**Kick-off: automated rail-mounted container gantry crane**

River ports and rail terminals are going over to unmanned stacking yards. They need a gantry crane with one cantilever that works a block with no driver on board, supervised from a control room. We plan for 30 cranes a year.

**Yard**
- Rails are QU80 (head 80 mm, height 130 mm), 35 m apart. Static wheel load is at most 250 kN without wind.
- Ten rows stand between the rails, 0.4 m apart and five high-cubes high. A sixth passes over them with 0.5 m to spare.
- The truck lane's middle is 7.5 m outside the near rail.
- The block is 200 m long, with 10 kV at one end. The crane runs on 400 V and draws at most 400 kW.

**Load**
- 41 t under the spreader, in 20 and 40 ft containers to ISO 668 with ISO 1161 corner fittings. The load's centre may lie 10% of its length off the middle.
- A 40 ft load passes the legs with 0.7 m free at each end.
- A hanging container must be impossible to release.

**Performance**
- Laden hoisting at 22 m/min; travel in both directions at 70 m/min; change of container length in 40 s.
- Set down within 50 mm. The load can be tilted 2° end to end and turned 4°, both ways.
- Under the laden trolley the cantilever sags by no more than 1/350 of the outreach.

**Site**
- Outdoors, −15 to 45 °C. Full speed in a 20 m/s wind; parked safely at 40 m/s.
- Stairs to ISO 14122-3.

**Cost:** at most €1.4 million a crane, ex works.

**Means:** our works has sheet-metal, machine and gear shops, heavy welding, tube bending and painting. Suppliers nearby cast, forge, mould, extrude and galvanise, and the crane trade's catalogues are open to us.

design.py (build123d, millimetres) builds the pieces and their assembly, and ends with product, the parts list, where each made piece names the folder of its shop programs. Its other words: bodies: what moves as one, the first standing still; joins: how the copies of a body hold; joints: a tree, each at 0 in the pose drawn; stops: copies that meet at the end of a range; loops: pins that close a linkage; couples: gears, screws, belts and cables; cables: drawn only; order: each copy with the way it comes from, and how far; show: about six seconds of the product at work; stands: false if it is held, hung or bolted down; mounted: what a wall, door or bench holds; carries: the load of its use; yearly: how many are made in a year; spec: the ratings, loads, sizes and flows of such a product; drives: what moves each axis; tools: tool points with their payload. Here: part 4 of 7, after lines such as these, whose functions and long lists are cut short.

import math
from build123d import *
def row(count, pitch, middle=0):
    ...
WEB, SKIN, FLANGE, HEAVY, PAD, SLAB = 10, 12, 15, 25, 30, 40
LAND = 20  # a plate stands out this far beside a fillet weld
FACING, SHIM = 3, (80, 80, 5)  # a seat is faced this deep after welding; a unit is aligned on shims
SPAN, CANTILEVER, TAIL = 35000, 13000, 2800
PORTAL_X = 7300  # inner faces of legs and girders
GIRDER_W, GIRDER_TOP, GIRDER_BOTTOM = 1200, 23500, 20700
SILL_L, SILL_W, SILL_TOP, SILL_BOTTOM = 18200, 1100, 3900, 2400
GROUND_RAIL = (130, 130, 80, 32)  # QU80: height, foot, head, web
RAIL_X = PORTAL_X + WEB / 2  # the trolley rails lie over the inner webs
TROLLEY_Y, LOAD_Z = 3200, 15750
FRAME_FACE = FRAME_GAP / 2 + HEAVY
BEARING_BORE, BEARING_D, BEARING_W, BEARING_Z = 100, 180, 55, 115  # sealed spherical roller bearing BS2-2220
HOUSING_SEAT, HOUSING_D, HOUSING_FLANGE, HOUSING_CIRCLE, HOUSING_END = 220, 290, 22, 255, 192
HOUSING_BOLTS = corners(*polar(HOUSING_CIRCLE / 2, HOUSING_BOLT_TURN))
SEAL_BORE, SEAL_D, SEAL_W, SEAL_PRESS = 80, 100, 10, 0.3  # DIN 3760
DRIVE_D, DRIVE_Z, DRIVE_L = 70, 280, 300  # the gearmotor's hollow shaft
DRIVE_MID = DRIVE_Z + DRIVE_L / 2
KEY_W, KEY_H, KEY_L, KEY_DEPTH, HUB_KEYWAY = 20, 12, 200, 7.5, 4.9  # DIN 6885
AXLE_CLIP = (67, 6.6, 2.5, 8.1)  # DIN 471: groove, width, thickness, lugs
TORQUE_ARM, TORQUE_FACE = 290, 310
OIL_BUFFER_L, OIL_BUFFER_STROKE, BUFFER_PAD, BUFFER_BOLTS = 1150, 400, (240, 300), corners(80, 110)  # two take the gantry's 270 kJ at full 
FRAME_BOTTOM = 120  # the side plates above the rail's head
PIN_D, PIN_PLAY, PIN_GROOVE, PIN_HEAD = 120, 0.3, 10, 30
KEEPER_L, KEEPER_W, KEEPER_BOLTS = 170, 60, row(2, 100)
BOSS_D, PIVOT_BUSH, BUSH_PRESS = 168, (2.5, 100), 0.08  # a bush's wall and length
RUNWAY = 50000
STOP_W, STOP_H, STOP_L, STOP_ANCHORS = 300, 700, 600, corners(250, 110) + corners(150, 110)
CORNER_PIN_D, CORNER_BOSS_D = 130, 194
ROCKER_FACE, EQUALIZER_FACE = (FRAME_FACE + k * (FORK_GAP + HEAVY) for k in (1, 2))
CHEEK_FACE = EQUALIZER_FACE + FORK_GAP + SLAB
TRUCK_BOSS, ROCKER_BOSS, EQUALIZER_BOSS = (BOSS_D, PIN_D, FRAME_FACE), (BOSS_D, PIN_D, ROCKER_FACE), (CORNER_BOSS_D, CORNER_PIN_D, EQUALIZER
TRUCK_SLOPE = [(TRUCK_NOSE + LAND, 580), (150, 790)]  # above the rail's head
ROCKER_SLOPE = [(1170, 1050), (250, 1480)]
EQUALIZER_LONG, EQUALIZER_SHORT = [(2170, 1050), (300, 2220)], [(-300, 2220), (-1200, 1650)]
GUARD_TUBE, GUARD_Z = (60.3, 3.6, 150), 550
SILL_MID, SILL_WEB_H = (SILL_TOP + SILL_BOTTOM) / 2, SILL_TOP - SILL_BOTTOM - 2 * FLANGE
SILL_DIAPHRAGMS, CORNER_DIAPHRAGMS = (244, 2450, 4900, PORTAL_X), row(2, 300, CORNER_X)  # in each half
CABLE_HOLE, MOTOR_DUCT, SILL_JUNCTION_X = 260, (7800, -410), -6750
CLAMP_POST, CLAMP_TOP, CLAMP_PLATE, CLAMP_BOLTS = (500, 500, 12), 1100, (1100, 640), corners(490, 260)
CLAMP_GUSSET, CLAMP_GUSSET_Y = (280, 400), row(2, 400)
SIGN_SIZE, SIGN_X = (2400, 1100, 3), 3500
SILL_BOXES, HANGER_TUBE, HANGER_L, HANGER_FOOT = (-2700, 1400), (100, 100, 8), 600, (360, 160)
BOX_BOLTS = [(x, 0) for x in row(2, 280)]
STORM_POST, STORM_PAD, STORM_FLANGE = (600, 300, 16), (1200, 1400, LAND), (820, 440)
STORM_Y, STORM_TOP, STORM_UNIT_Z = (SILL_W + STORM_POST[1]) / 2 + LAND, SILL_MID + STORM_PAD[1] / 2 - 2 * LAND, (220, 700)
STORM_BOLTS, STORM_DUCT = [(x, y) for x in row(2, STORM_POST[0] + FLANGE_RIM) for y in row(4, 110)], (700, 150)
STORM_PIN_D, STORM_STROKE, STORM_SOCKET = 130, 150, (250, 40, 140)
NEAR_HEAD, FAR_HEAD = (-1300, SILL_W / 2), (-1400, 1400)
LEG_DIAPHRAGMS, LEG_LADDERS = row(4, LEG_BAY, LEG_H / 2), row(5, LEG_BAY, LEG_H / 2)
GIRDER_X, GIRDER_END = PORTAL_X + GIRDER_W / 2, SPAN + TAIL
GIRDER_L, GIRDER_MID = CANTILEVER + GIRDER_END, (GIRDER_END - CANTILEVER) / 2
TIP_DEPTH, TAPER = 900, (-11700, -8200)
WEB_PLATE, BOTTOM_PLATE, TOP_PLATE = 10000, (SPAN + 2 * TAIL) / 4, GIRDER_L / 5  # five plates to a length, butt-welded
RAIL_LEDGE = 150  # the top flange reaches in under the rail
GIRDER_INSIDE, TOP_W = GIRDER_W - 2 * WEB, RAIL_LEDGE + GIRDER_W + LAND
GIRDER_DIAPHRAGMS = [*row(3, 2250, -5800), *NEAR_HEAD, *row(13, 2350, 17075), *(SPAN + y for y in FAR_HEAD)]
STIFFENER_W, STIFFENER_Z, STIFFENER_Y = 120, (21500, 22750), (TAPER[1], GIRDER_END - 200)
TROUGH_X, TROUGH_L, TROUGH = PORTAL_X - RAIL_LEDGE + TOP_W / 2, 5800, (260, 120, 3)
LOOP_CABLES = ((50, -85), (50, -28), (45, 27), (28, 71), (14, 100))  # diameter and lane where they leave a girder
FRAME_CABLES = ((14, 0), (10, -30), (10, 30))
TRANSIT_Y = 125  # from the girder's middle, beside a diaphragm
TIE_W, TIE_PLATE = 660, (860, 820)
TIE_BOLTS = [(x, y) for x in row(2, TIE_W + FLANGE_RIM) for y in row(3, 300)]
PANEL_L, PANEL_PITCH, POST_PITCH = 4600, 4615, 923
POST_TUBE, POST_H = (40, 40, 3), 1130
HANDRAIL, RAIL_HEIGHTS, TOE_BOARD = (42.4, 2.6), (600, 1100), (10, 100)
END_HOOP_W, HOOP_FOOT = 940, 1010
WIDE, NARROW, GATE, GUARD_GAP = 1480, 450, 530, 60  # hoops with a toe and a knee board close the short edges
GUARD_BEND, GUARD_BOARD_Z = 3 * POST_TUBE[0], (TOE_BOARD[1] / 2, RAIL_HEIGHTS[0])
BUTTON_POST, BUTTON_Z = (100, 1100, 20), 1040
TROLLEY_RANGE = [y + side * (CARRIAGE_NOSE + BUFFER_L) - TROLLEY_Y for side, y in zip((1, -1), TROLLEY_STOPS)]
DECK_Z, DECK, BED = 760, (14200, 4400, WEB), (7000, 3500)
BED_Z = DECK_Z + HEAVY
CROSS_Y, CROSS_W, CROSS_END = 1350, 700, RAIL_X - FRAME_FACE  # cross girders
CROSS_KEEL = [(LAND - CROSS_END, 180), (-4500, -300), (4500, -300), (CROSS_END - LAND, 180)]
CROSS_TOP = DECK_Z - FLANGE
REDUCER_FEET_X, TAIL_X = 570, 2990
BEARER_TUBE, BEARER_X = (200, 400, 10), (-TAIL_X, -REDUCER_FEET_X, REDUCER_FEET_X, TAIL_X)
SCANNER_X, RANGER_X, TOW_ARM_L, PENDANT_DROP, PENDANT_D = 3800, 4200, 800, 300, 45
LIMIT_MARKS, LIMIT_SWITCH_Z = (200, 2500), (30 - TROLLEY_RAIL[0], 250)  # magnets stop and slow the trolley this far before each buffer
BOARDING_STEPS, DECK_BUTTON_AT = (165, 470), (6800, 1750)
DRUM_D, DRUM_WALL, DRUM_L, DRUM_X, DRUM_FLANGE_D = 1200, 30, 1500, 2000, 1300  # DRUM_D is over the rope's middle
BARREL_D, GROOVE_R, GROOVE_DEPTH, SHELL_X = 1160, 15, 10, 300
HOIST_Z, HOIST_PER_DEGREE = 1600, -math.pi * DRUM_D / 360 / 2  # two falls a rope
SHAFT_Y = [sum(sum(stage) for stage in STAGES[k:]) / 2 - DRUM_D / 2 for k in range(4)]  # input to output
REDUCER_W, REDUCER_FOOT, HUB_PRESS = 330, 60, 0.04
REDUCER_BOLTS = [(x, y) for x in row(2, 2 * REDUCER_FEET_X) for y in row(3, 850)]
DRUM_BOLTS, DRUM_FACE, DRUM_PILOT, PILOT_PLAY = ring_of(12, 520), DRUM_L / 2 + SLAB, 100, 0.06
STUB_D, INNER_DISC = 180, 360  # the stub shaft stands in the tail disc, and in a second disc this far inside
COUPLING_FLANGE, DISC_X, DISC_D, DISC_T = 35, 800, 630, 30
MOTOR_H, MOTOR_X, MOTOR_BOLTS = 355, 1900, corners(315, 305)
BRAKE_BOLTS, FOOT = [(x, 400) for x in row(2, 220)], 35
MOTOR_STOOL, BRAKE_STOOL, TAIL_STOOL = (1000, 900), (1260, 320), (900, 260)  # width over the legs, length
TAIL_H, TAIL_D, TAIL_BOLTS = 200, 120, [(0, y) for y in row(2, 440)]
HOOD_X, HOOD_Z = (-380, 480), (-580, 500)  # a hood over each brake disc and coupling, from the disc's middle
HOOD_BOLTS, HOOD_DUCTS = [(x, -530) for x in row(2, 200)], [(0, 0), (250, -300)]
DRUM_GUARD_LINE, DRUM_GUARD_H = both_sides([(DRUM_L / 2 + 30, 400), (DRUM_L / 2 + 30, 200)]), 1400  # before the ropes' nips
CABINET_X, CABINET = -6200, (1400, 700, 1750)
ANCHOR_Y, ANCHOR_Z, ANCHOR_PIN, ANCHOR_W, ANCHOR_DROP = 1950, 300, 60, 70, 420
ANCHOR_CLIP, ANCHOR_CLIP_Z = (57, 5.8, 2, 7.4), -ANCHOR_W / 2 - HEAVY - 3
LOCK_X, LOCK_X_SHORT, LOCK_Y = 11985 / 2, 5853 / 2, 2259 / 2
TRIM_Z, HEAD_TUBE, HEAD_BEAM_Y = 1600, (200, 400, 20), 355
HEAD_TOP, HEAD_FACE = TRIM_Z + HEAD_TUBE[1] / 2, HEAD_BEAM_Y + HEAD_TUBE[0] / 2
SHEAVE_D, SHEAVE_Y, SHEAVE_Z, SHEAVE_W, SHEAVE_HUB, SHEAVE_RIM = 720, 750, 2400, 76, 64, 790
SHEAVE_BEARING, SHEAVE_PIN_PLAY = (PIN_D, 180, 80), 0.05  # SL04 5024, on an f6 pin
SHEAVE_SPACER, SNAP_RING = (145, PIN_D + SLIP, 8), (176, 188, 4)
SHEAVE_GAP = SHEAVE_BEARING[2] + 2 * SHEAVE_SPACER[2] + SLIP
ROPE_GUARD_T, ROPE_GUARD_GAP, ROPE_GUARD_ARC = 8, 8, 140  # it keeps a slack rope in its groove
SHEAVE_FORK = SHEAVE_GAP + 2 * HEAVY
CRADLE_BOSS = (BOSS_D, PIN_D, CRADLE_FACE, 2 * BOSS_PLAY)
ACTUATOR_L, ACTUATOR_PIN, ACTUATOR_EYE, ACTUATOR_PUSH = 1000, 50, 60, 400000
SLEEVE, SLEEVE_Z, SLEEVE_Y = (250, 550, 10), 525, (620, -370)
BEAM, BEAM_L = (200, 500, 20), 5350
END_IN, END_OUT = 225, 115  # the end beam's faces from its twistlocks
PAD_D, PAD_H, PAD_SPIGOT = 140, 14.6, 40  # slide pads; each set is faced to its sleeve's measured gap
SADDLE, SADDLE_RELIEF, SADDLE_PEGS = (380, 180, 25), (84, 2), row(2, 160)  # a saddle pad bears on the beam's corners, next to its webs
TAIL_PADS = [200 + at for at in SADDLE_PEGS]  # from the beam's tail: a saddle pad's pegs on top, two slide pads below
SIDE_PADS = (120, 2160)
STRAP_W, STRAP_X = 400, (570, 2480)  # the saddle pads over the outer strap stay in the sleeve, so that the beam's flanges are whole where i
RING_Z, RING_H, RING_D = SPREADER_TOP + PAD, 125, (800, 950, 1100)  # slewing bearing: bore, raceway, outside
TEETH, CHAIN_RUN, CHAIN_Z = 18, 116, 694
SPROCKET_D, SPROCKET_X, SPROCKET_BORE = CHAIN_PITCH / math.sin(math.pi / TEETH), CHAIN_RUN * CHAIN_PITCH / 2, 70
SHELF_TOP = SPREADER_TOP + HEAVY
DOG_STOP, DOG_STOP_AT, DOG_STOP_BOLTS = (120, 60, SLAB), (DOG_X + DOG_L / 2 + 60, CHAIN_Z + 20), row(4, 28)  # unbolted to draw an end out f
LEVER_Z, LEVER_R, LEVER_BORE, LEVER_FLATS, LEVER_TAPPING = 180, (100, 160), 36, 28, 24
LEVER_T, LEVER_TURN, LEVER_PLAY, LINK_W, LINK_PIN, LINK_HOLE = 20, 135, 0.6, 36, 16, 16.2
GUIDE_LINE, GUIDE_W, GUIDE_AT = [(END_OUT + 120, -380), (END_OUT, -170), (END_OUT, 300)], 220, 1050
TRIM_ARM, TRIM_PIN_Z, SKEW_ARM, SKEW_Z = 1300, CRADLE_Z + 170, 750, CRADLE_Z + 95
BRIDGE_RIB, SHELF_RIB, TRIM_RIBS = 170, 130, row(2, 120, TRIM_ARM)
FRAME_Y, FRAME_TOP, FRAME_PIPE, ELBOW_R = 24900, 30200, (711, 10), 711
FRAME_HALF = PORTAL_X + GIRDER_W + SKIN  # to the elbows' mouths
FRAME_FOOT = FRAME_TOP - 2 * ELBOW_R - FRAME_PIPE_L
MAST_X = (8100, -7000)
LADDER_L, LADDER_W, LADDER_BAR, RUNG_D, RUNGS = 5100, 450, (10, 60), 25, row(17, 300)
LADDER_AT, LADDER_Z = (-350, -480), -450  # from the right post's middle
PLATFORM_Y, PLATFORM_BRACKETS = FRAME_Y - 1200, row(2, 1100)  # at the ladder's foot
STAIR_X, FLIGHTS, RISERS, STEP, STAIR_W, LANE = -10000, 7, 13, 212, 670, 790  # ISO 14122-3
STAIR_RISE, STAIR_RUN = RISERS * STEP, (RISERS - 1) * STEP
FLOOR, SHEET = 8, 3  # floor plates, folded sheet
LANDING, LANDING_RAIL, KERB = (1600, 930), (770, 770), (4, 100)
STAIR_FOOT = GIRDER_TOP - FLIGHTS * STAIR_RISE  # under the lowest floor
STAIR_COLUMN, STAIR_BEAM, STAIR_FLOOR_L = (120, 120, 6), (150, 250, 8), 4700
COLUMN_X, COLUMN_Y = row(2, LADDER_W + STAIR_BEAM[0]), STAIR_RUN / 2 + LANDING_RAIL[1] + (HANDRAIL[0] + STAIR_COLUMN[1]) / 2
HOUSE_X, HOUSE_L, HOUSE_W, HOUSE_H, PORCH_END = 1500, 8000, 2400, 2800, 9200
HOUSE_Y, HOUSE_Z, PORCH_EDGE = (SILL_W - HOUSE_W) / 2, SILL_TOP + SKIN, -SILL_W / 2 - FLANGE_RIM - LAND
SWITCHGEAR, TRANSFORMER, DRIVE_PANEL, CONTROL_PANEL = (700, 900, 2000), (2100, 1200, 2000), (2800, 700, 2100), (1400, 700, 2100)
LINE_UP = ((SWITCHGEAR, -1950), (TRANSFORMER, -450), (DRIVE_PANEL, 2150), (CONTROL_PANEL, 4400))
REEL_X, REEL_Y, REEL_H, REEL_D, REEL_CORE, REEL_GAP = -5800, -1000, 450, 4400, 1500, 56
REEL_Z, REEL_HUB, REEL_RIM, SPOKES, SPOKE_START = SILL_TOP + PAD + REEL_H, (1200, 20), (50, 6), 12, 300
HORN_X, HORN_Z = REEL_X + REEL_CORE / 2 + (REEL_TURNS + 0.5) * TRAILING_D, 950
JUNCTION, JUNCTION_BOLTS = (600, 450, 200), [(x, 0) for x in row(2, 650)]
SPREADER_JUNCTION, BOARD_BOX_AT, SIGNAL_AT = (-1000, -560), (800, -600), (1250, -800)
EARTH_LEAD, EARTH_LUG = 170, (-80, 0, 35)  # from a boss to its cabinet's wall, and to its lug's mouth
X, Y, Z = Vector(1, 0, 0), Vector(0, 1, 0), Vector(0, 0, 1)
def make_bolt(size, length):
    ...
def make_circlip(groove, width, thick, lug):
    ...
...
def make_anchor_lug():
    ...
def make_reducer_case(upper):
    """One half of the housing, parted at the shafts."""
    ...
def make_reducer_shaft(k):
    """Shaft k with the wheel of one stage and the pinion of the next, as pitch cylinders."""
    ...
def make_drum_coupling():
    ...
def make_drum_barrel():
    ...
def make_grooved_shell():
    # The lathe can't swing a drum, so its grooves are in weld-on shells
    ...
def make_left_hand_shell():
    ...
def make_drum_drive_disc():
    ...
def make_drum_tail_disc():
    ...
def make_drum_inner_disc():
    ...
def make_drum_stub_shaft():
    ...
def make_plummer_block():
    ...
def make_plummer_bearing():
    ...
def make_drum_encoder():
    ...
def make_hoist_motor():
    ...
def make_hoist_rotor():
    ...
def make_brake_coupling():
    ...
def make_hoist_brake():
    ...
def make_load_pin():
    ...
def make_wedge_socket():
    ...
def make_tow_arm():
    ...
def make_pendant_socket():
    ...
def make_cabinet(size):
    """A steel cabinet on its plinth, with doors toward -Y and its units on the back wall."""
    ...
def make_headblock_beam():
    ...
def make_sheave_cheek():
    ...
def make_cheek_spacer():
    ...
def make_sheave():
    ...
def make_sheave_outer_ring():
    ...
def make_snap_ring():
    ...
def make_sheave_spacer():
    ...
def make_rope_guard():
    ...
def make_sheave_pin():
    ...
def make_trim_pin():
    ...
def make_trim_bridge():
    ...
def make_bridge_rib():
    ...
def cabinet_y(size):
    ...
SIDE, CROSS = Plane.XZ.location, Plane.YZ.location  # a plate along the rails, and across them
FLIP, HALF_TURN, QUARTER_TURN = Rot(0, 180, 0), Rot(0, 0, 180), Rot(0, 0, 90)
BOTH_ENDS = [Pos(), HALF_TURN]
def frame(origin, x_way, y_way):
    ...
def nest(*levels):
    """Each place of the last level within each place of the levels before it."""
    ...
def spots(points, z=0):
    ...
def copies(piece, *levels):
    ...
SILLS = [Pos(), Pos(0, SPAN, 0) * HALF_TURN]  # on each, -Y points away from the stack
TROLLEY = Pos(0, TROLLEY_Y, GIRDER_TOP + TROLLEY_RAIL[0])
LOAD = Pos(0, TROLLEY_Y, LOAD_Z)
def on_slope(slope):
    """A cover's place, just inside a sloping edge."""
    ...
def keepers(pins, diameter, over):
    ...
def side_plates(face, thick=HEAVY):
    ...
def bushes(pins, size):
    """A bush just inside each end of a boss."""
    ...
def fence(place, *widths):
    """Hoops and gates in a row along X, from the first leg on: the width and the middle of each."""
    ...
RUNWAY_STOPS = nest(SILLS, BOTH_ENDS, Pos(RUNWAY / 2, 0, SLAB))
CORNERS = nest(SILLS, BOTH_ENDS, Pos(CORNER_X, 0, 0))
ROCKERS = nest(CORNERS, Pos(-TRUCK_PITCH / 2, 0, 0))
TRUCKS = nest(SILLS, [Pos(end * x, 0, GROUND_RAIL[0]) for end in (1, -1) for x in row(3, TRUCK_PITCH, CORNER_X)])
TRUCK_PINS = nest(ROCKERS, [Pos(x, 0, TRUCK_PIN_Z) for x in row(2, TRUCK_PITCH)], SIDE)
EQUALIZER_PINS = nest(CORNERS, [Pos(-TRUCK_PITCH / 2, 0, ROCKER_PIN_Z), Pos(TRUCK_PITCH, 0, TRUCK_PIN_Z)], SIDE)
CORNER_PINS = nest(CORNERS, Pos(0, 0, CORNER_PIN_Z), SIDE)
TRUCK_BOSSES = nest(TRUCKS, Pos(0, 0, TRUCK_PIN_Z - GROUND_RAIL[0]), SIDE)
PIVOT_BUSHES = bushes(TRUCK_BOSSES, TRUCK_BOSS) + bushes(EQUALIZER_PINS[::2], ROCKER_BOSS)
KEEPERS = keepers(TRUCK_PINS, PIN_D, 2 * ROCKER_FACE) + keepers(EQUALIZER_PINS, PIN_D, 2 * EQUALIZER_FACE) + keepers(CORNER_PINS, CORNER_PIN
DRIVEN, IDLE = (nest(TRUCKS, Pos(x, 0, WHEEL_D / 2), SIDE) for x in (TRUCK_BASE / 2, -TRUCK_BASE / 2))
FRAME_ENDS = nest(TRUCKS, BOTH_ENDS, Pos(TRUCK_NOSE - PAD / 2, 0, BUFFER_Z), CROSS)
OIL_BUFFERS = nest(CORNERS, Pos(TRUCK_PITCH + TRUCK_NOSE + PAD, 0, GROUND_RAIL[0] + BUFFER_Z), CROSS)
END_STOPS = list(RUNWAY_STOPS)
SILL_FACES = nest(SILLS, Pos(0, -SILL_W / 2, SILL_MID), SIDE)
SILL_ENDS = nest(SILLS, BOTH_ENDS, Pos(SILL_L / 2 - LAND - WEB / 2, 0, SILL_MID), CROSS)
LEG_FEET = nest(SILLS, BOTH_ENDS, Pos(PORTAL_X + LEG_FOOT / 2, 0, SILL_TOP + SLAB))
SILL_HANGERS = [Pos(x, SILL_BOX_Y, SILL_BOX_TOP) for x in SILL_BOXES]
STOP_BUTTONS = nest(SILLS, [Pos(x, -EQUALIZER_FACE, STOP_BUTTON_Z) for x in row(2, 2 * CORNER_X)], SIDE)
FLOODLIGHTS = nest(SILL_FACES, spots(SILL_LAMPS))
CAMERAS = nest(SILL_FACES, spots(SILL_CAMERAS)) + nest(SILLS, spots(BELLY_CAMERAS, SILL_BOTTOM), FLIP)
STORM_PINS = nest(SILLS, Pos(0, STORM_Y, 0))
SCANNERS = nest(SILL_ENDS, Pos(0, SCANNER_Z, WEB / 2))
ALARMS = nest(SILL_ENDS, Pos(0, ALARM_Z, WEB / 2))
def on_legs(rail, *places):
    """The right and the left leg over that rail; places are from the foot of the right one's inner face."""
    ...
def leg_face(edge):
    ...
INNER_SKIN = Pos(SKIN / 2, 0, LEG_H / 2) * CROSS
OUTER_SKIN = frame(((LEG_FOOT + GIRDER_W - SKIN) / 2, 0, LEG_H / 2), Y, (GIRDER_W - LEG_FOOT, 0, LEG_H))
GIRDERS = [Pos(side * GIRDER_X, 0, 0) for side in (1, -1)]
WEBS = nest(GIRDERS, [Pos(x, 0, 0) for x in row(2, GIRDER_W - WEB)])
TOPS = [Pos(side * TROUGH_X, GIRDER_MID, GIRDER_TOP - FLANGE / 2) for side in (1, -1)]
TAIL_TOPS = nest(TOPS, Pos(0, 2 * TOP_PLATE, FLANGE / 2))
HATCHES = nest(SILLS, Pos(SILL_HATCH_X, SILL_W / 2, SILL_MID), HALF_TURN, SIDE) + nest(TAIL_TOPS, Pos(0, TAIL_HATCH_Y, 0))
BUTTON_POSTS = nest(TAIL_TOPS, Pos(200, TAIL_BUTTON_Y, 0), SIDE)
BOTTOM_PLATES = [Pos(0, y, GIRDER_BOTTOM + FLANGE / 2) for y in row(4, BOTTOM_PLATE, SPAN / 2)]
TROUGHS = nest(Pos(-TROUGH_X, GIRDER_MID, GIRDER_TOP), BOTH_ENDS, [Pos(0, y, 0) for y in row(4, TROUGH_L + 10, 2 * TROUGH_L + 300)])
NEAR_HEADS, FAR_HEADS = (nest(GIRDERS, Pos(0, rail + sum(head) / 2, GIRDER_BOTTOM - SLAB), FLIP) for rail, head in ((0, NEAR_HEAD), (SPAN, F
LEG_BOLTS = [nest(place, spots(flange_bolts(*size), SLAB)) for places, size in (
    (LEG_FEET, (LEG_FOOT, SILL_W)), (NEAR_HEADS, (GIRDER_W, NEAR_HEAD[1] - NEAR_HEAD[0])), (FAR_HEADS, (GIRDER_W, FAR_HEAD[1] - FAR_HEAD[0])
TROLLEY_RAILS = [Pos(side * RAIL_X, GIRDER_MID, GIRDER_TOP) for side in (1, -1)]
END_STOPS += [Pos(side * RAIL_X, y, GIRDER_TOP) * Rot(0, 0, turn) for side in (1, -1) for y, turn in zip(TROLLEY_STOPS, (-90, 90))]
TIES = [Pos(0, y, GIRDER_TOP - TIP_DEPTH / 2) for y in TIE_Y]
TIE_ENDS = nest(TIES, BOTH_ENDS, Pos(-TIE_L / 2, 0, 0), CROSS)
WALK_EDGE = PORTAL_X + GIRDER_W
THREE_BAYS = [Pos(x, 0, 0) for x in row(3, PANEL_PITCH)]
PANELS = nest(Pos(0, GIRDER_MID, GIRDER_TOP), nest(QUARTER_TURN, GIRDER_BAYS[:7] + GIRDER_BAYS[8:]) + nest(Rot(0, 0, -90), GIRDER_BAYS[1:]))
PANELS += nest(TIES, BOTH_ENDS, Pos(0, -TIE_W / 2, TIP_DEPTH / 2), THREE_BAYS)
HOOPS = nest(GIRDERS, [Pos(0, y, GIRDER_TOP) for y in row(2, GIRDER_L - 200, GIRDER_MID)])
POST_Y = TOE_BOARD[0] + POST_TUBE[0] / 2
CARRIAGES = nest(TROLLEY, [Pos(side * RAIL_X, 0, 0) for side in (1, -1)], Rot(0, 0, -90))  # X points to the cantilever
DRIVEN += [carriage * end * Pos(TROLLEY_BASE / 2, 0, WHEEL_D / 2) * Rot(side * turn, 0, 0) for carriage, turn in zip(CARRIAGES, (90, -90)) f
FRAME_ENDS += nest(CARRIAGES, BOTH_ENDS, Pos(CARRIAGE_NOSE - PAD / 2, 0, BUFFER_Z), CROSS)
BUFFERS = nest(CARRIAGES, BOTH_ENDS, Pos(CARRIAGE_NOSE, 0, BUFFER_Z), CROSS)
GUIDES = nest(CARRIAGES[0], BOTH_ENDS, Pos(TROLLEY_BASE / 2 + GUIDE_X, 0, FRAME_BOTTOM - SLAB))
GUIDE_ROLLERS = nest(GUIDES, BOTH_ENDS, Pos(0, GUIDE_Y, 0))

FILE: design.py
MAGNETS = [Pos(PORTAL_X - RAIL_LEDGE, TROLLEY_Y + end + side * mark, GIRDER_TOP) for side, end in zip((1, -1), TROLLEY_RANGE) for mark in LIMIT_MARKS]
CROSS_GIRDERS = nest(TROLLEY, BOTH_ENDS, Pos(0, CROSS_Y, 0))
SCANNERS += nest(CROSS_GIRDERS, Pos(SCANNER_X, 0, CROSS_KEEL[1][1] - FLANGE), FLIP)
CAMERAS += nest(CROSS_GIRDERS, Pos(-SCANNER_X, 0, CROSS_KEEL[1][1] - FLANGE), FLIP)
ANCHORS = nest(TROLLEY, BOTH_ENDS, [Pos(side * DRUM_X, ANCHOR_Y, ANCHOR_Z) for side in (1, -1)], CROSS)
SHAFTS = nest(TROLLEY, [Pos(0, y, HOIST_Z) for y in SHAFT_Y])
MOTORS, DISCS = (nest(SHAFTS[0], BOTH_ENDS, Pos(x, 0, 0)) for x in (MOTOR_X, DISC_X))
DRUMS, TAILS = nest(SHAFTS[3], BOTH_ENDS, Pos(DRUM_X, 0, 0), CROSS), nest(SHAFTS[3], BOTH_ENDS, Pos(TAIL_X, 0, 0))
SHELLS = nest(DRUMS, [Pos(), FLIP], Pos(0, 0, SHELL_X))
STOOL = Pos(0, 0, -HOIST_Z) * CROSS
HOODS = nest(DISCS, Pos(sum(HOOD_X) / 2, 0, 0), CROSS)
FEET = nest(MOTORS, spots(MOTOR_BOLTS, -MOTOR_H)) + nest(DISCS, BOTH_ENDS, spots(BRAKE_BOLTS, -MOTOR_H)) + nest(TAILS, spots(TAIL_BOLTS, -TAIL_H))
PANELS += nest(TROLLEY, BOTH_ENDS, Pos(0, LAND - DECK[1] / 2, DECK_Z + DECK[2]), THREE_BAYS)
PENDANT = TROLLEY * Pos(0, 0, DECK_Z - PENDANT_DROP)
TROLLEY_CABINET = TROLLEY * Pos(CABINET_X, 0, DECK_Z + DECK[2])
BUTTON_POSTS += nest(TROLLEY, [Pos(side * DECK_BUTTON_AT[0], DECK_BUTTON_AT[1], DECK_Z + DECK[2]) for side in (1, -1)], SIDE)
STOP_BUTTONS += nest(BUTTON_POSTS, Pos(0, BUTTON_Z, BUTTON_POST[2] / 2))

HEAD_ENDS = nest(LOAD, BOTH_ENDS, Pos(DRUM_X, 0, 0), CROSS)
SHEAVES = nest(HEAD_ENDS, [Pos(side * SHEAVE_Y, SHEAVE_Z, 0) for side in (1, -1)])
TRIM_PIVOT = LOAD * Pos(0, 0, TRIM_Z) * SIDE
PIVOT_BUSHES += bushes(TRIM_PIVOT, CRADLE_BOSS)
KEEPERS += keepers(SHEAVES, PIN_D, SHEAVE_FORK) + keepers(TRIM_PIVOT, PIN_D, 2 * HEAD_FACE)
ACTUATORS = nest(LOAD, [frame((TRIM_ARM, 0, TRIM_PIN_Z + ACTUATOR_L), -X, -Z), frame((-ACTUATOR_L, SKEW_ARM, SKEW_Z), Y, X)])  # trim, skew
ACTUATOR_EYES = nest(ACTUATORS, [Pos(), Pos(0, ACTUATOR_L, 0) * HALF_TURN])
HALVES = nest(LOAD, BOTH_ENDS)
BEAMS = nest(HALVES, [Pos(LOCK_X - END_IN - BEAM_L / 2, y, SLEEVE_Z) for y in SLEEVE_Y], CROSS)
PADS = nest(BEAMS, [Rot(0, 0, 90 * k) * Pos(BEAM[k % 2] / 2, 0, at - BEAM_L / 2) for k, pads in ((0, SIDE_PADS), (2, SIDE_PADS), (3, TAIL_PADS)) for at in pads], Rot(0, 90, 0))
MOUTHS = nest(HALVES, [Pos(STRAP_X[1], y, SLEEVE_Z) for y in SLEEVE_Y])
BEAM_TAILS = nest(HALVES, [Pos(LOCK_X - END_IN - BEAM_L + sum(TAIL_PADS) / 2, y, SLEEVE_Z + BEAM[1] / 2) for y in SLEEVE_Y])
SADDLES = nest(MOUTHS, [FLIP, Pos()], Pos(0, 0, SLEEVE[1] / 2 - SLEEVE[2])) + nest(BEAM_TAILS, Pos(0, 0, PAD_H))
MOUTH_SEATS = nest(MOUTHS, [*(Pos(x, 0, 0) * FLIP for x in SADDLE_PEGS), Pos(SADDLE_PEGS[1], 0, 0)], Pos(0, 0, SLEEVE[1] / 2))
TAIL_SEATS = nest(BEAM_TAILS, [Pos(x, 0, -BEAM[2]) for x in SADDLE_PEGS], FLIP)  # these bolts go in through the holes of the slide pads below
SPROCKETS = nest(HALVES, Pos(SPROCKET_X, 0, CHAIN_Z))
DOG_STOPS = nest(HALVES, Pos(DOG_STOP_AT[0], -SLEEVE_Y[1] - (SLEEVE[0] + SLAB) / 2, DOG_STOP_AT[1]), SIDE)
SHELVES = nest(HALVES, Pos(SPROCKET_X, 0, SHELF_TOP))
ENDS = nest(HALVES, Pos(LOCK_X, 0, 0))
CORNER_GUIDES = nest(ENDS, [Pos(0, y, 0) for y in row(2, 2 * GUIDE_AT)])
SIDE_GUIDES = nest(ENDS, [Rot(0, 0, turn) for turn in (-90, 90)], Pos(LOCK_Y, 0, 0))
LOCKS = nest(ENDS, [Pos(0, y, 0) for y in row(2, 2 * LOCK_Y)])
LEVERS = nest(LOCKS + ENDS, Rot(0, 0, LEVER_TURN), Pos(0, 0, LEVER_Z + LEVER_T / 2))
LEVER_HOLES = [Pos(r, 0, LEVER_T / 2) for r in LEVER_R]
LEVER_PINS = [lever * hole for lever, hole in zip(LEVERS, 2 * LEVER_HOLES)] + nest(LEVERS[4:], LEVER_HOLES)
LEVER_WASHERS = nest(LOCKS, Pos(0, 0, LEVER_Z + LEVER_T)) + nest(ENDS, Pos(0, 0, LEVER_Z), FLIP)

U_FRAME = Pos(0, FRAME_Y, 0)
FRAME_POSTS = nest(U_FRAME, BOTH_ENDS, Pos(FRAME_HALF + ELBOW_R, 0, (FRAME_TOP + FRAME_FOOT) / 2))
MASTS = nest(U_FRAME, [Pos(x, 0, FRAME_TOP + FRAME_PIPE[0] / 2) for x in MAST_X])
STAIRS = Pos(STAIR_X, SPAN, STAIR_FOOT + FLOOR)
LEVELS = [STAIRS * Pos(0, 0, k * STAIR_RISE) * Rot(0, 0, 180 * (FLIGHTS - k)) for k in range(FLIGHTS + 1)]  # each has its landing toward +Y
FLIGHT_FEET = nest(LEVELS[:-1], Pos(LANE / 2, STAIR_RUN / 2, 0), Rot(0, 0, -90), SIDE)
LANDING_RAILS = nest(LEVELS[:-1], [Pos(0, STAIR_RUN / 2 + LANDING_RAIL[1], z) for z in RAIL_HEIGHTS])
COLUMN_SPOTS = [(x, COLUMN_Y) for x in COLUMN_X]
LADDERS = [FRAME_POSTS[0] * Pos(*LADDER_AT, LADDER_Z), LEVELS[0] * Pos(0, -STAIR_FLOOR_L / 2 - 50, -RUNGS[-4])]
LADDER_RUNGS = [nest(ladder, [Pos(0, 0, z) for z in rungs], CROSS) for ladder, rungs in zip(LADDERS, (RUNGS, RUNGS[:-3]))]  # the second is stepped through
PLATFORM = Pos(WALK_EDGE + LAND, PLATFORM_Y, GIRDER_TOP)
STAIR_TIES = [frame((-PORTAL_X, SPAN, level.position.Z - FLOOR / 2), -X, Y * (-1) ** k) for k, level in enumerate(LEVELS[1:-1])]
PANELS += [STAIRS * Rot(0, 0, -90) * Pos(0, -LANDING[0] / 2 - 130, 0)]
HANDRAILS = nest(PANELS, [Pos(0, POST_Y + (POST_TUBE[0] + HANDRAIL[0]) / 2, z) for z in RAIL_HEIGHTS], CROSS)
RAIL_ENDS = nest(HANDRAILS, [Pos(), FLIP], Pos(0, 0, PANEL_L / 2))
RAIL_TIPS = [tuple(end.position) for end in RAIL_ENDS]
PLUGGED = [k for k, tip in enumerate(RAIL_TIPS) if sum(math.dist(tip, other) < HANDRAIL[0] for other in RAIL_TIPS) == 1]  # where a run of railing ends

HOUSE = SILLS[1] * Pos(HOUSE_X, HOUSE_Y, HOUSE_Z)
PORCH = SILLS[1] * Pos(HOUSE_X + HOUSE_L / 2 + 80, 0, HOUSE_Z)
CABINETS = [SILLS[1] * Pos(x, cabinet_y(size), HOUSE_Z) for size, x in LINE_UP]
REEL = SILLS[1] * Pos(REEL_X, REEL_Y, REEL_Z) * SIDE
REEL_SIDES = nest(REEL, [Pos(), FLIP])
HORN = SILLS[1] * Pos(HORN_X, REEL_Y, 0)
FEED_POINT = SILLS[1] * Pos(-RUNWAY / 2, REEL_Y, 0)
JUNCTIONS = nest(SILLS, Pos(SILL_JUNCTION_X, SILL_W / 2, SILL_MID), HALF_TURN, SIDE) + [LOAD * Pos(*SPREADER_JUNCTION, RING_Z)]
SIGNAL_BOX = LOAD * Pos(*BOARD_BOX_AT, RING_Z)
EARTH_BOSSES = [place * Pos(size[0] / 2 + EARTH_LEAD, y, 0) for place, size,
                y in ((CABINETS[1], TRANSFORMER, -430), (TROLLEY_CABINET, CABINET, -320), (JUNCTIONS[2], JUNCTION, 140))]

# Runs of hoops, by the floor that they stand on; each keeps this far from its edge
INSET = 30
FENCES = {
    "Girder top-3": fence(Pos(WALK_EDGE - INSET, GIRDER_MID + 1.5 * PANEL_PITCH + 40, GIRDER_TOP) * QUARTER_TURN, WIDE, WIDE, NARROW),
    "Girder tail top-2": [*fence(Pos(INSET - WALK_EDGE, GIRDER_MID + 4.5 * PANEL_PITCH + INSET, GIRDER_TOP) * QUARTER_TURN, WIDE, WIDE),
                          *fence(Pos(INSET - WALK_EDGE, SPAN + STAIR_RUN / 2 + LANDING[1] + INSET, GIRDER_TOP) * QUARTER_TURN, NARROW)],
    **{f"Tie top-{k + 1}": [(NARROW, tie * turn * Pos(x, 2 * INSET - TIE_W / 2, TIP_DEPTH / 2)) for x in row(2, 3 * PANEL_PITCH + NARROW + GUARD_GAP)]
       for k, (tie, turn) in enumerate(zip(TIES, BOTH_ENDS))},
    "Trolley deck-1": [bay for x in row(2, DECK[0] - 160) for bay in fence(TROLLEY * Pos(x, 140 - DECK[1] / 2, DECK_Z + DECK[2]) * QUARTER_TURN, WIDE, WIDE, GATE, NARROW)],
    f"Landing-{FLIGHTS}": [*fence(PLATFORM * Pos(-120, 50 - LANDING[0] / 2, 0), NARROW, NARROW),
                           *fence(PLATFORM * Pos(LANDING[1] - INSET, 50 - LANDING[0] / 2, 0) * QUARTER_TURN, WIDE)],
    "Stair floor-1": [*fence(STAIRS * Pos(LANDING_RAIL[0], INSET - STAIR_RUN / 2, 0) * QUARTER_TURN, WIDE),
                      *fence(STAIRS * Pos(LANDING_RAIL[0], STAIR_FLOOR_L / 2 - INSET - GUARD_GAP - NARROW, 0) * QUARTER_TURN, NARROW),
                      *fence(STAIRS * Pos(-NARROW - GUARD_GAP - GATE / 2, STAIR_FLOOR_L / 2 - INSET, 0), NARROW, GATE, NARROW)],
    "Gangway-1": fence(LEVELS[-1] * Pos(LAND, STAIR_RUN / 2 + INSET, 0), WIDE),
    "House floor-1": fence(PORCH * Pos(0, HOUSE_Y - HOUSE_W / 2 - LAND + INSET, 0), WIDE, WIDE, NARROW) + fence(PORCH * Pos(0, PORCH_EDGE - INSET, 0), WIDE, NARROW),
}
BAYS = {width: [(floor, place) for floor, bays in FENCES.items() for size, place in bays if size == width] for width in (WIDE, NARROW, GATE)}
WIDE_GUARDS, NARROW_GUARDS, GATES = ([place for _, place in bays] for bays in BAYS.values())
BOARDS = nest([Pos(0, 0, z) for z in GUARD_BOARD_Z], CROSS)
STEPS = nest([Pos(side * (RAIL_X + FRAME_FACE + STEP / 2), GATES[0].position.Y, TROLLEY.position.Z) for side in (1, -1)], [Pos(0, 0, z) for z in BOARDING_STEPS])

if __name__ == "__main__":
    assembly = Compound(children=[
        *copies(make_rail(GROUND_RAIL, RUNWAY - 2 * STOP_W), SILLS, CROSS),  # Ground rail
        *copies(make_stop_base(), nest(RUNWAY_STOPS, Pos((STOP_L + HEAVY) / 2, 0, -SLAB / 2)) + nest(STORM_PINS, Pos(0, 0, SLAB / 2))),  # Stop base
        *copies(make_storm_socket(), STORM_PINS, Pos(0, 0, SLAB + STORM_SOCKET[2] / 2)),  # Storm socket
        *copies(make_stop_face(), END_STOPS, Pos(HEAVY / 2, 0, 0), CROSS),  # Stop face
        *copies(make_stop_gusset(), END_STOPS, Pos(HEAVY, 0, 0), SIDE),  # Stop gusset
        *copies(make_wheel(), DRIVEN + IDLE),  # Wheel
        *copies(make_driven_axle(), DRIVEN),  # Driven axle
        *copies(make_idle_axle(), IDLE),  # Idle axle
        *copies(make_inner_ring(BEARING_BORE, BEARING_D, BEARING_W), DRIVEN + IDLE, [Pos(), FLIP], Pos(0, 0, BEARING_Z + BEARING_W / 2)),  # Wheel bearing inner ring
        *copies(make_outer_ring(BEARING_BORE, BEARING_D, BEARING_W), DRIVEN + IDLE, [Pos(), FLIP], Pos(0, 0, BEARING_Z + BEARING_W / 2)),  # Wheel bearing outer ring
        *copies(make_bearing_housing(), DRIVEN + IDLE, [Pos(), FLIP]),  # Bearing housing
        *copies(make_bolt(16, 45), DRIVEN + IDLE, [Pos(), FLIP], spots(HOUSING_BOLTS, FRAME_FACE + HOUSING_FLANGE)),  # Housing bolt
        *copies(make_axle_seal(), DRIVEN, Pos(0, 0, HOUSING_END - SEAL_W)),  # Axle seal
        *copies(make_sealing_cap(), nest(DRIVEN + IDLE, FLIP) + IDLE, Pos(0, 0, HOUSING_END - SEAL_W)),  # Sealing cap
        *copies(make_axle_key(), DRIVEN, Pos(0, DRIVE_D / 2 - KEY_DEPTH, DRIVE_MID)),  # Axle key
        *copies(make_travel_gearmotor(), DRIVEN),  # Travel gearmotor
        *copies(make_travel_gearmotor_shaft(), DRIVEN),  # Travel gearmotor shaft
        *copies(make_circlip(*AXLE_CLIP), DRIVEN, Pos(0, 0, DRIVE_Z + DRIVE_L)),  # Axle circlip
        *copies(make_bolt(24, 180), DRIVEN, Pos(TORQUE_ARM, 0, TORQUE_FACE)),  # Torque arm bolt
        *copies(make_frame_end(), FRAME_ENDS),  # Frame end
        *copies(make_buffer(), BUFFERS),  # Buffer
        *copies(make_buffer_pad(), OIL_BUFFERS, Pos(0, 0, -PAD / 2)),  # Buffer pad
        *copies(make_oil_buffer(), OIL_BUFFERS),  # Hydraulic buffer
        *copies(make_bolt(24, 50), OIL_BUFFERS, spots(BUFFER_BOLTS, HEAVY)),  # Buffer bolt
        *copies(make_guide_bracket(), GUIDES, Pos(0, 0, SLAB / 2)),  # Guide bracket

        *copies(make_guide_roller(), GUIDE_ROLLERS),  # Guide roller
        *copies(make_truck_side(), TRUCKS, side_plates(FRAME_FACE)),  # Truck side
        *copies(make_truck_cover(), TRUCKS, BOTH_ENDS, on_slope(TRUCK_SLOPE)),  # Truck cover
        *copies(make_truck_boss(), TRUCK_BOSSES),  # Truck boss
        *copies(make_drive_guard(), TRUCKS, Pos(0, 0, GUARD_Z)),  # Drive guard
        *copies(make_rocker_side(), ROCKERS, side_plates(ROCKER_FACE)),  # Rocker side
        *copies(make_rocker_cover(), ROCKERS, BOTH_ENDS, on_slope(ROCKER_SLOPE)),  # Rocker cover
        *copies(make_rocker_boss(), EQUALIZER_PINS[::2]),  # Rocker boss
        *copies(make_equalizer_side(), CORNERS, side_plates(EQUALIZER_FACE)),  # Equalizer side
        *copies(make_equalizer_long_cover(), CORNERS, on_slope(EQUALIZER_LONG)),  # Equalizer long cover
        *copies(make_equalizer_short_cover(), CORNERS, on_slope(EQUALIZER_SHORT)),  # Equalizer short cover
        *copies(make_equalizer_boss(), CORNER_PINS),  # Equalizer boss
        *copies(make_bush(PIN_D, *PIVOT_BUSH), PIVOT_BUSHES),  # Pivot bush
        *copies(make_bush(CORNER_PIN_D, *PIVOT_BUSH), bushes(CORNER_PINS, EQUALIZER_BOSS)),  # Corner bush
        *copies(make_truck_spacer(), EQUALIZER_PINS[1::2], [Pos(), FLIP], Pos(0, 0, ROCKER_FACE - HEAVY)),  # Truck spacer
        *copies(make_truck_pin(), TRUCK_PINS),  # Truck pin
        *copies(make_equalizer_pin(), EQUALIZER_PINS),  # Equalizer pin
        *copies(make_corner_pin(), CORNER_PINS),  # Corner pin
        *copies(make_keeper(), KEEPERS),  # Keeper
        *copies(make_bolt(16, 35), KEEPERS, [Pos(x, 0, SKIN / 2) for x in KEEPER_BOLTS]),  # Keeper bolt
        *copies(make_sill_bottom(), SILLS, Pos(0, 0, SILL_BOTTOM + FLANGE / 2)),  # Sill bottom
        SILLS[0] * Pos(0, 0, SILL_TOP - FLANGE / 2) * make_near_sill_top(),  # Near sill top-1
        SILLS[1] * Pos(0, 0, SILL_TOP - FLANGE / 2) * make_far_sill_top(),  # Far sill top-1
        *copies(make_sill_outer_web(), SILL_FACES, Pos(0, 0, -WEB / 2)),  # Sill outer web
        *copies(make_sill_web(), SILL_FACES, Pos(0, 0, WEB / 2 - SILL_W)),  # Sill web
        *copies(make_sill_diaphragm(), SILLS, BOTH_ENDS, [Pos(x, 0, SILL_MID) for x in SILL_DIAPHRAGMS], CROSS),  # Sill diaphragm
        *copies(make_corner_diaphragm(), SILLS, BOTH_ENDS, [Pos(x, 0, SILL_MID) for x in CORNER_DIAPHRAGMS], CROSS),  # Corner diaphragm
        *copies(make_sill_end(), SILL_ENDS),  # Sill end
        *copies(make_sill_cheek(), CORNERS, side_plates(CHEEK_FACE, SLAB)),  # Sill cheek
        *copies(make_sill_pad(), LEG_FEET, Pos(0, 0, -SLAB / 2)),  # Sill pad
        *copies(make_clamp_post(), SILLS, Pos(0, 0, (SILL_BOTTOM + CLAMP_TOP + PAD) / 2)),  # Clamp post
        *copies(make_clamp_flange(), SILLS, Pos(0, 0, CLAMP_TOP + PAD / 2)),  # Clamp flange
        *copies(make_clamp_gusset(), SILLS, BOTH_ENDS, [Pos(CLAMP_POST[0] / 2, y, CLAMP_TOP + PAD) for y in CLAMP_GUSSET_Y], SIDE),  # Clamp gusset
        *copies(make_rail_clamp(), SILLS),  # Rail clamp
        *copies(make_bolt(24, 60), SILLS, spots(CLAMP_BOLTS, CLAMP_TOP + PAD)),  # Rail clamp bolt
        *copies(make_storm_pad(), SILLS, Pos(0, (SILL_W + STORM_PAD[2]) / 2, SILL_MID), SIDE),  # Storm pad
        *copies(make_storm_post(), STORM_PINS, Pos(0, 0, (STORM_TOP + STORM_UNIT_Z[1] + SLAB) / 2)),  # Storm post
        *copies(make_storm_post_cap(), STORM_PINS, Pos(0, 0, STORM_TOP + WEB / 2)),  # Storm post cap
        *copies(make_storm_flange(), STORM_PINS, Pos(0, 0, STORM_UNIT_Z[1] + SLAB / 2)),  # Storm flange
        *copies(make_storm_pin_housing(), STORM_PINS),  # Storm pin actuator
        *copies(make_storm_pin(), STORM_PINS),  # Storm pin
        *copies(make_bolt(24, 70), STORM_PINS, spots(STORM_BOLTS, STORM_UNIT_Z[1] + SLAB)),  # Storm pin bolt
        *copies(make_hatch(), HATCHES),  # Manhole hatch
        *copies(make_rating_board(), SILL_FACES[0], Pos(SIGN_X, 0, SIGN_SIZE[2] / 2)),  # Rating board
        *copies(make_hanger(), SILL_HANGERS, Pos(0, 0, WEB + HANGER_L / 2)),  # Hanger
        *copies(make_hanger_foot(), SILL_HANGERS, Pos(0, 0, WEB / 2)),  # Hanger foot
        *copies(make_hanging_box(600, 300, 1050), SILL_HANGERS[0]),  # Transponder reader
        *copies(make_hanging_box(420, 300, 800), SILL_HANGERS[1]),  # Ground station
        *copies(make_bolt(10, 25), SILL_HANGERS, spots(BOX_BOLTS, WEB)),  # Hanger bolt
        *copies(make_stop_button(), STOP_BUTTONS),  # Emergency stop button
        *copies(make_button_post(), BUTTON_POSTS),  # Button post
        *copies(make_floodlight(), FLOODLIGHTS),  # Floodlight
        *copies(make_laser_scanner(), SCANNERS),  # Laser scanner
        *copies(make_travel_alarm(), ALARMS),  # Travel alarm
        *copies(make_near_leg_inner_skin(), on_legs(0, INNER_SKIN)),  # Near leg inner skin
        *copies(make_near_leg_outer_skin(), on_legs(0, OUTER_SKIN)),  # Near leg outer skin
        *copies(make_near_leg_front(), on_legs(0, leg_face(NEAR_HEAD[0]))),  # Near leg front
        *copies(make_near_leg_back(), on_legs(0, leg_face(NEAR_HEAD[1]))),  # Near leg back
        *copies(make_far_leg_inner_skin(), on_legs(SPAN, INNER_SKIN)),  # Far leg inner skin
        *copies(make_far_leg_outer_skin(), on_legs(SPAN, OUTER_SKIN)),  # Far leg outer skin
        *copies(make_far_leg_face(), on_legs(SPAN, *map(leg_face, FAR_HEAD))),  # Far leg face
        *copies(make_leg_diaphragm(NEAR_HEAD, 0), on_legs(0, Pos(0, 0, LEG_DIAPHRAGMS[0]))),  # Near leg diaphragm A
        *copies(make_leg_diaphragm(NEAR_HEAD, 1), on_legs(0, Pos(0, 0, LEG_DIAPHRAGMS[1]))),  # Near leg diaphragm B
        *copies(make_leg_diaphragm(NEAR_HEAD, 2), on_legs(0, Pos(0, 0, LEG_DIAPHRAGMS[2]))),  # Near leg diaphragm C
        *copies(make_leg_diaphragm(NEAR_HEAD, 3), on_legs(0, Pos(0, 0, LEG_DIAPHRAGMS[3]))),  # Near leg diaphragm D
        *copies(make_leg_diaphragm(FAR_HEAD, 0), on_legs(SPAN, Pos(0, 0, LEG_DIAPHRAGMS[0]))),  # Far leg diaphragm A
        *copies(make_leg_diaphragm(FAR_HEAD, 1), on_legs(SPAN, Pos(0, 0, LEG_DIAPHRAGMS[1]))),  # Far leg diaphragm B
        *copies(make_leg_diaphragm(FAR_HEAD, 2), on_legs(SPAN, Pos(0, 0, LEG_DIAPHRAGMS[2]))),  # Far leg diaphragm C
        *copies(make_leg_diaphragm(FAR_HEAD, 3), on_legs(SPAN, Pos(0, 0, LEG_DIAPHRAGMS[3]))),  # Far leg diaphragm D
        *copies(make_leg_ladder(), [place for rail in (0, SPAN) for place in on_legs(rail, *(Pos(SKIN, 0, z) for z in LEG_LADDERS))]),  # Leg ladder
        *copies(make_leg_foot_flange(), LEG_FEET, Pos(0, 0, SLAB / 2)),  # Leg foot flange
        *copies(make_near_head_flange(), NEAR_HEADS, Pos(0, 0, SLAB / 2)),  # Near head flange
        *copies(make_far_head_flange(), FAR_HEADS, Pos(0, 0, SLAB / 2)),  # Far head flange
        *copies(make_near_girder_pad(), NEAR_HEADS, Pos(0, 0, -SLAB / 2)),  # Near girder pad
        *copies(make_far_girder_pad(), FAR_HEADS, Pos(0, 0, -SLAB / 2)),  # Far girder pad
        *copies(make_bolt(30, 75), sum(LEG_BOLTS, [])),  # Leg bolt
        *copies(make_girder_tip_bottom(), GIRDERS, CROSS),  # Girder tip bottom
        *copies(make_girder_leg_bottom(), GIRDERS, [BOTTOM_PLATES[0], BOTTOM_PLATES[3] * HALF_TURN]),  # Girder leg bottom
        *copies(make_girder_bottom(), GIRDERS, BOTTOM_PLATES[1:3]),  # Girder bottom
        *copies(make_girder_tip_web(), WEBS, CROSS),  # Girder tip web
        *copies(make_girder_web(), WEBS, [Pos(0, y, 0) for y in row(4, WEB_PLATE, GIRDER_END - 2 * WEB_PLATE)], CROSS),  # Girder web
        *copies(make_girder_middle_top(), TOPS),  # Girder middle top
        *copies(make_girder_top(), TOPS, [Pos(0, k * TOP_PLATE, 0) for k in (-2, -1, 1)]),  # Girder top
        *copies(make_girder_tail_top(), TAIL_TOPS, Pos(0, 0, -FLANGE / 2)),  # Girder tail top
        *copies(make_girder_diaphragm(), GIRDERS, [Pos(0, y, 0) for y in GIRDER_DIAPHRAGMS], SIDE),  # Girder diaphragm
        *copies(make_girder_stiffener(), GIRDERS, [Pos(x, 0, z) for x in row(2, GIRDER_INSIDE - STIFFENER_W) for z in STIFFENER_Z]),  # Girder stiffener
        *copies(make_girder_tip_plate(), GIRDERS, Pos(0, LAND - CANTILEVER, 0), SIDE),  # Girder tip plate
        *copies(make_girder_tail_plate(), GIRDERS, Pos(0, GIRDER_END - LAND, 0), SIDE),  # Girder tail plate
        *copies(make_trolley_rail(), TROLLEY_RAILS, SIDE),  # Trolley rail
        *copies(make_cable_trough(), TROUGHS, SIDE),  # Cable trough
        TOPS[1] * Pos(0, TRANSIT_Y, FLANGE / 2) * make_cable_transit(LOOP_CABLES),  # Loop cable transit-1
        TOPS[0] * Pos(0, TRANSIT_Y, FLANGE / 2) * Rot(0, 0, 90) * make_cable_transit(FRAME_CABLES),  # Frame cable transit-1
        *copies(make_tie_bottom(), TIES, Pos(0, 0, (FLANGE - TIP_DEPTH) / 2)),  # Tie bottom
        *copies(make_tie_top(), TIES, Pos(0, 0, (TIP_DEPTH - FLANGE) / 2)),  # Tie top
        *copies(make_tie_web(), TIES, side_plates(TIE_W / 2, WEB)),  # Tie web
        *copies(make_tie_diaphragm(), TIES, [Pos(x, 0, 0) for x in row(3, 3600)], CROSS),  # Tie diaphragm
        *copies(make_tie_flange(), TIE_ENDS, Pos(0, 0, -HEAVY / 2)),  # Tie flange
        *copies(make_tie_pad(), TIE_ENDS, Pos(0, 0, -HEAVY - PAD / 2)),  # Tie pad
        *copies(make_bolt(24, 50), TIE_ENDS, spots(TIE_BOLTS)),  # Tie bolt
        *copies(make_toe_board(), PANELS, Pos(0, TOE_BOARD[0] / 2, TOE_BOARD[1] / 2), CROSS),  # Toe board
        *copies(make_railing_post(), PANELS, [Pos(x, POST_Y, POST_H / 2) for x in row(5, POST_PITCH)]),  # Railing post
        *copies(make_handrail(), HANDRAILS),  # Handrail
        *copies(make_tube_plug(), [RAIL_ENDS[k] for k in PLUGGED]),  # Tube plug
        *copies(make_hoop_foot(), HOOPS, Pos(0, 0, TOE_BOARD[0] / 2), CROSS),  # Hoop foot
        *copies(make_end_hoop(), HOOPS, Pos(0, 0, TOE_BOARD[0]), SIDE),  # End hoop
        *copies(make_guard_board(END_HOOP_W, HANDRAIL[0]), HOOPS, Pos(0, 0, TOE_BOARD[0]), BOARDS),  # End hoop board
        *copies(make_guard_hoop(WIDE), WIDE_GUARDS, SIDE),  # Wide hoop
        *copies(make_guard_board(WIDE), WIDE_GUARDS, BOARDS),  # Wide hoop board
        *copies(make_guard_hoop(NARROW), NARROW_GUARDS, SIDE),  # Narrow hoop
        *copies(make_guard_board(NARROW), NARROW_GUARDS, BOARDS),  # Narrow hoop board
        *copies(make_gate(), GATES),  # Safety gate
        *copies(make_carriage_side(), CARRIAGES, side_plates(FRAME_FACE)),  # Carriage side
        *copies(make_carriage_cheek(), CARRIAGES, side_plates(FRAME_FACE), [Pos(), FLIP]),  # Carriage cheek
        *copies(make_carriage_top(), CARRIAGES, Pos(0, 0, DECK_Z + FLANGE / 2)),  # Carriage top
        *copies(make_carriage_bottom(), CARRIAGES, Pos(0, 0, FRAME_BOTTOM + LAND + FLANGE / 2)),  # Carriage bottom
        *copies(make_cross_girder_bottom(), CROSS_GIRDERS, SIDE),  # Cross girder bottom
        *copies(make_cross_girder_web(), CROSS_GIRDERS, side_plates(CROSS_W / 2, WEB)),  # Cross girder web
        *copies(make_cross_girder_top(), CROSS_GIRDERS, Pos(0, 0, DECK_Z - FLANGE / 2)),  # Cross girder top
        *copies(make_cross_girder_diaphragm(), CROSS_GIRDERS, [Pos(x, 0, 0) for x in row(5, DRUM_X)], CROSS),  # Cross girder diaphragm
        *copies(make_bearer(), TROLLEY, [Pos(x, 0, CROSS_TOP - BEARER_TUBE[1] / 2) for x in BEARER_X], SIDE),  # Bearer
        *copies(make_bearer_packing(), TROLLEY, [Pos(x, 0, DECK_Z - FLANGE / 2) for x in BEARER_X]),  # Bearer packing
        TROLLEY * Pos(0, 0, DECK_Z + HEAVY / 2) * make_machinery_bed(),  # Machinery bed-1
        TROLLEY * Pos(0, 0, DECK_Z + DECK[2] / 2) * make_trolley_deck(),  # Trolley deck-1
        *copies(make_motor_stool(), MOTORS, STOOL),  # Motor stool
        *copies(make_brake_stool(), DISCS, STOOL),  # Brake stool
        *copies(make_tail_stool(), TAILS, STOOL),  # Tail stool
        *copies(make_shim(), nest(FEET, Pos(0, 0, -SHIM[2] / 2)) + nest(TROLLEY, spots(REDUCER_BOLTS, BED_Z + SHIM[2] / 2))),  # Shim
        *copies(make_anchor_lug(), ANCHORS, [Pos(0, 0, z) for z in row(2, ANCHOR_W + HEAVY)]),  # Anchor lug
        *copies(make_load_pin(), ANCHORS),  # Load pin
        *copies(make_circlip(*ANCHOR_CLIP), ANCHORS, Pos(0, 0, ANCHOR_CLIP_Z)),  # Anchor circlip
        *copies(make_wedge_socket(), ANCHORS),  # Wedge socket
        TROLLEY * Pos(0, 0, HOIST_Z) * make_reducer_case(False),  # Hoist reducer housing-1
        TROLLEY * Pos(0, 0, HOIST_Z) * make_reducer_case(True),  # Hoist reducer cover-1
        SHAFTS[0] * make_reducer_shaft(0),  # Reducer input shaft-1
        SHAFTS[1] * make_reducer_shaft(1),  # Reducer second shaft-1
        SHAFTS[2] * make_reducer_shaft(2),  # Reducer third shaft-1
        SHAFTS[3] * make_reducer_shaft(3),  # Reducer output shaft-1
        *copies(make_bolt(24, 90), TROLLEY, spots(REDUCER_BOLTS, BED_Z + SHIM[2] + REDUCER_FOOT)),  # Reducer bolt
        *copies(make_drum_coupling(), SHAFTS[3], BOTH_ENDS),  # Drum coupling
        *copies(make_drum_barrel(), DRUMS),  # Drum barrel
        *copies(make_grooved_shell(), SHELLS[::3]),  # Grooved shell
        *copies(make_left_hand_shell(), SHELLS[1:3]),  # Left-hand shell
        *copies(make_drum_drive_disc(), DRUMS, Pos(0, 0, SLAB / 2 - DRUM_FACE)),  # Drum drive disc
        *copies(make_drum_tail_disc(), DRUMS, Pos(0, 0, DRUM_FACE - SLAB / 2)),  # Drum tail disc
        *copies(make_drum_inner_disc(), DRUMS, Pos(0, 0, DRUM_FACE - INNER_DISC)),  # Drum inner disc
        *copies(make_drum_stub_shaft(), DRUMS, Pos(0, 0, DRUM_FACE)),  # Drum stub shaft
        *copies(make_bolt(24, 70), DRUMS, FLIP, spots(DRUM_BOLTS, DRUM_FACE + COUPLING_FLANGE)),  # Drum bolt
        *copies(make_plummer_block(), TAILS),  # Plummer block
        *copies(make_plummer_bearing(), TAILS),  # Plummer bearing
        *copies(make_drum_encoder(), TAILS),  # Drum encoder
        *copies(make_bolt(10, 25), TAILS, CROSS, [Pos(y, 0, 88) for y in row(2, 260)]),  # Encoder bolt
        *copies(make_hoist_motor(), MOTORS),  # Hoist motor
        *copies(make_hoist_rotor(), MOTORS),  # Hoist motor rotor
        *copies(make_brake_coupling(), DISCS),  # Brake disc coupling
        *copies(make_hoist_brake(), DISCS, BOTH_ENDS),  # Hoist brake
        *copies(make_bolt(24, 65), FEET, Pos(0, 0, FOOT)),  # Foot bolt
        *copies(make_brake_hood(), HOODS),  # Brake hood
        *copies(make_hood_end(), HOODS, [Pos(0, 0, z) for z in row(2, HOOD_X[1] - HOOD_X[0] + SHEET)]),  # Hood end
        *copies(make_bolt(10, 20), DISCS, BOTH_ENDS, SIDE, spots(HOOD_BOLTS, BRAKE_STOOL[0] / 2 + SHEET)),  # Hood bolt
        *copies(make_drum_guard(), TROLLEY, [Pos(side * DRUM_X, 0, BED_Z + DRUM_GUARD_H / 2) for side in (1, -1)]),  # Drum guard
        TROLLEY_CABINET * make_cabinet(CABINET),  # Trolley cabinet-1
        *copies(make_bolt(10, 20), TROLLEY_CABINET, spots(cabinet_bolts(CABINET), WEB)),  # Cabinet bolt
        *copies(make_camera(), CAMERAS),  # Camera
        *copies(make_distance_meter(), CROSS_GIRDERS, Pos(RANGER_X, 0, CROSS_KEEL[1][1] - FLANGE), FLIP),  # Distance meter
        TROLLEY * Pos(CROSS_END, 0, 0) * make_limit_switch(),  # Trolley limit switch-1
        *copies(make_limit_magnet(), MAGNETS),  # Limit magnet
        TROLLEY * Pos(-(RAIL_X + TROUGH_X) / 2, 0, DECK_Z + FLANGE + HANGER_TUBE[1] / 2) * CROSS * make_tow_arm(),  # Tow arm-1
        PENDANT * make_pendant_socket(),  # Pendant socket-1
        *copies(make_headblock_beam(), HALVES, Pos(0, -HEAD_BEAM_Y, TRIM_Z), CROSS),  # Headblock beam
        *copies(make_sheave_cheek(), HEAD_ENDS, [Pos(0, 0, z) for z in row(2, SHEAVE_GAP + HEAVY)]),  # Sheave cheek
        *copies(make_cheek_spacer(), HEAD_ENDS, [Pos(y, TRIM_Z, 0) for y in row(2, 2 * HEAD_BEAM_Y)]),  # Cheek spacer
        *copies(make_sheave(), SHEAVES),  # Sheave
        *copies(make_inner_ring(*SHEAVE_BEARING), SHEAVES),  # Sheave bearing inner ring
        *copies(make_sheave_outer_ring(), SHEAVES),  # Sheave bearing outer ring
        *copies(make_snap_ring(), SHEAVES, [Pos(), FLIP], Pos(0, 0, (SHEAVE_HUB + SNAP_RING[2]) / 2)),  # Snap ring
        *copies(make_sheave_spacer(), SHEAVES, [Pos(), FLIP], Pos(0, 0, SHEAVE_BEARING[2] / 2)),  # Sheave spacer
        *copies(make_rope_guard(), SHEAVES, Rot(0, 0, 270 - ROPE_GUARD_ARC / 2)),  # Rope guard
        *copies(make_sheave_pin(), SHEAVES),  # Sheave pin
        TRIM_PIVOT * make_trim_pin(),  # Trim pin-1
        LOAD * Pos(TRIM_ARM, 0, 0) * CROSS * make_trim_bridge(),  # Trim bridge-1
        *copies(make_bridge_rib(), LOAD, [Pos(x, 0, 0) for x in TRIM_RIBS], CROSS),  # Bridge rib
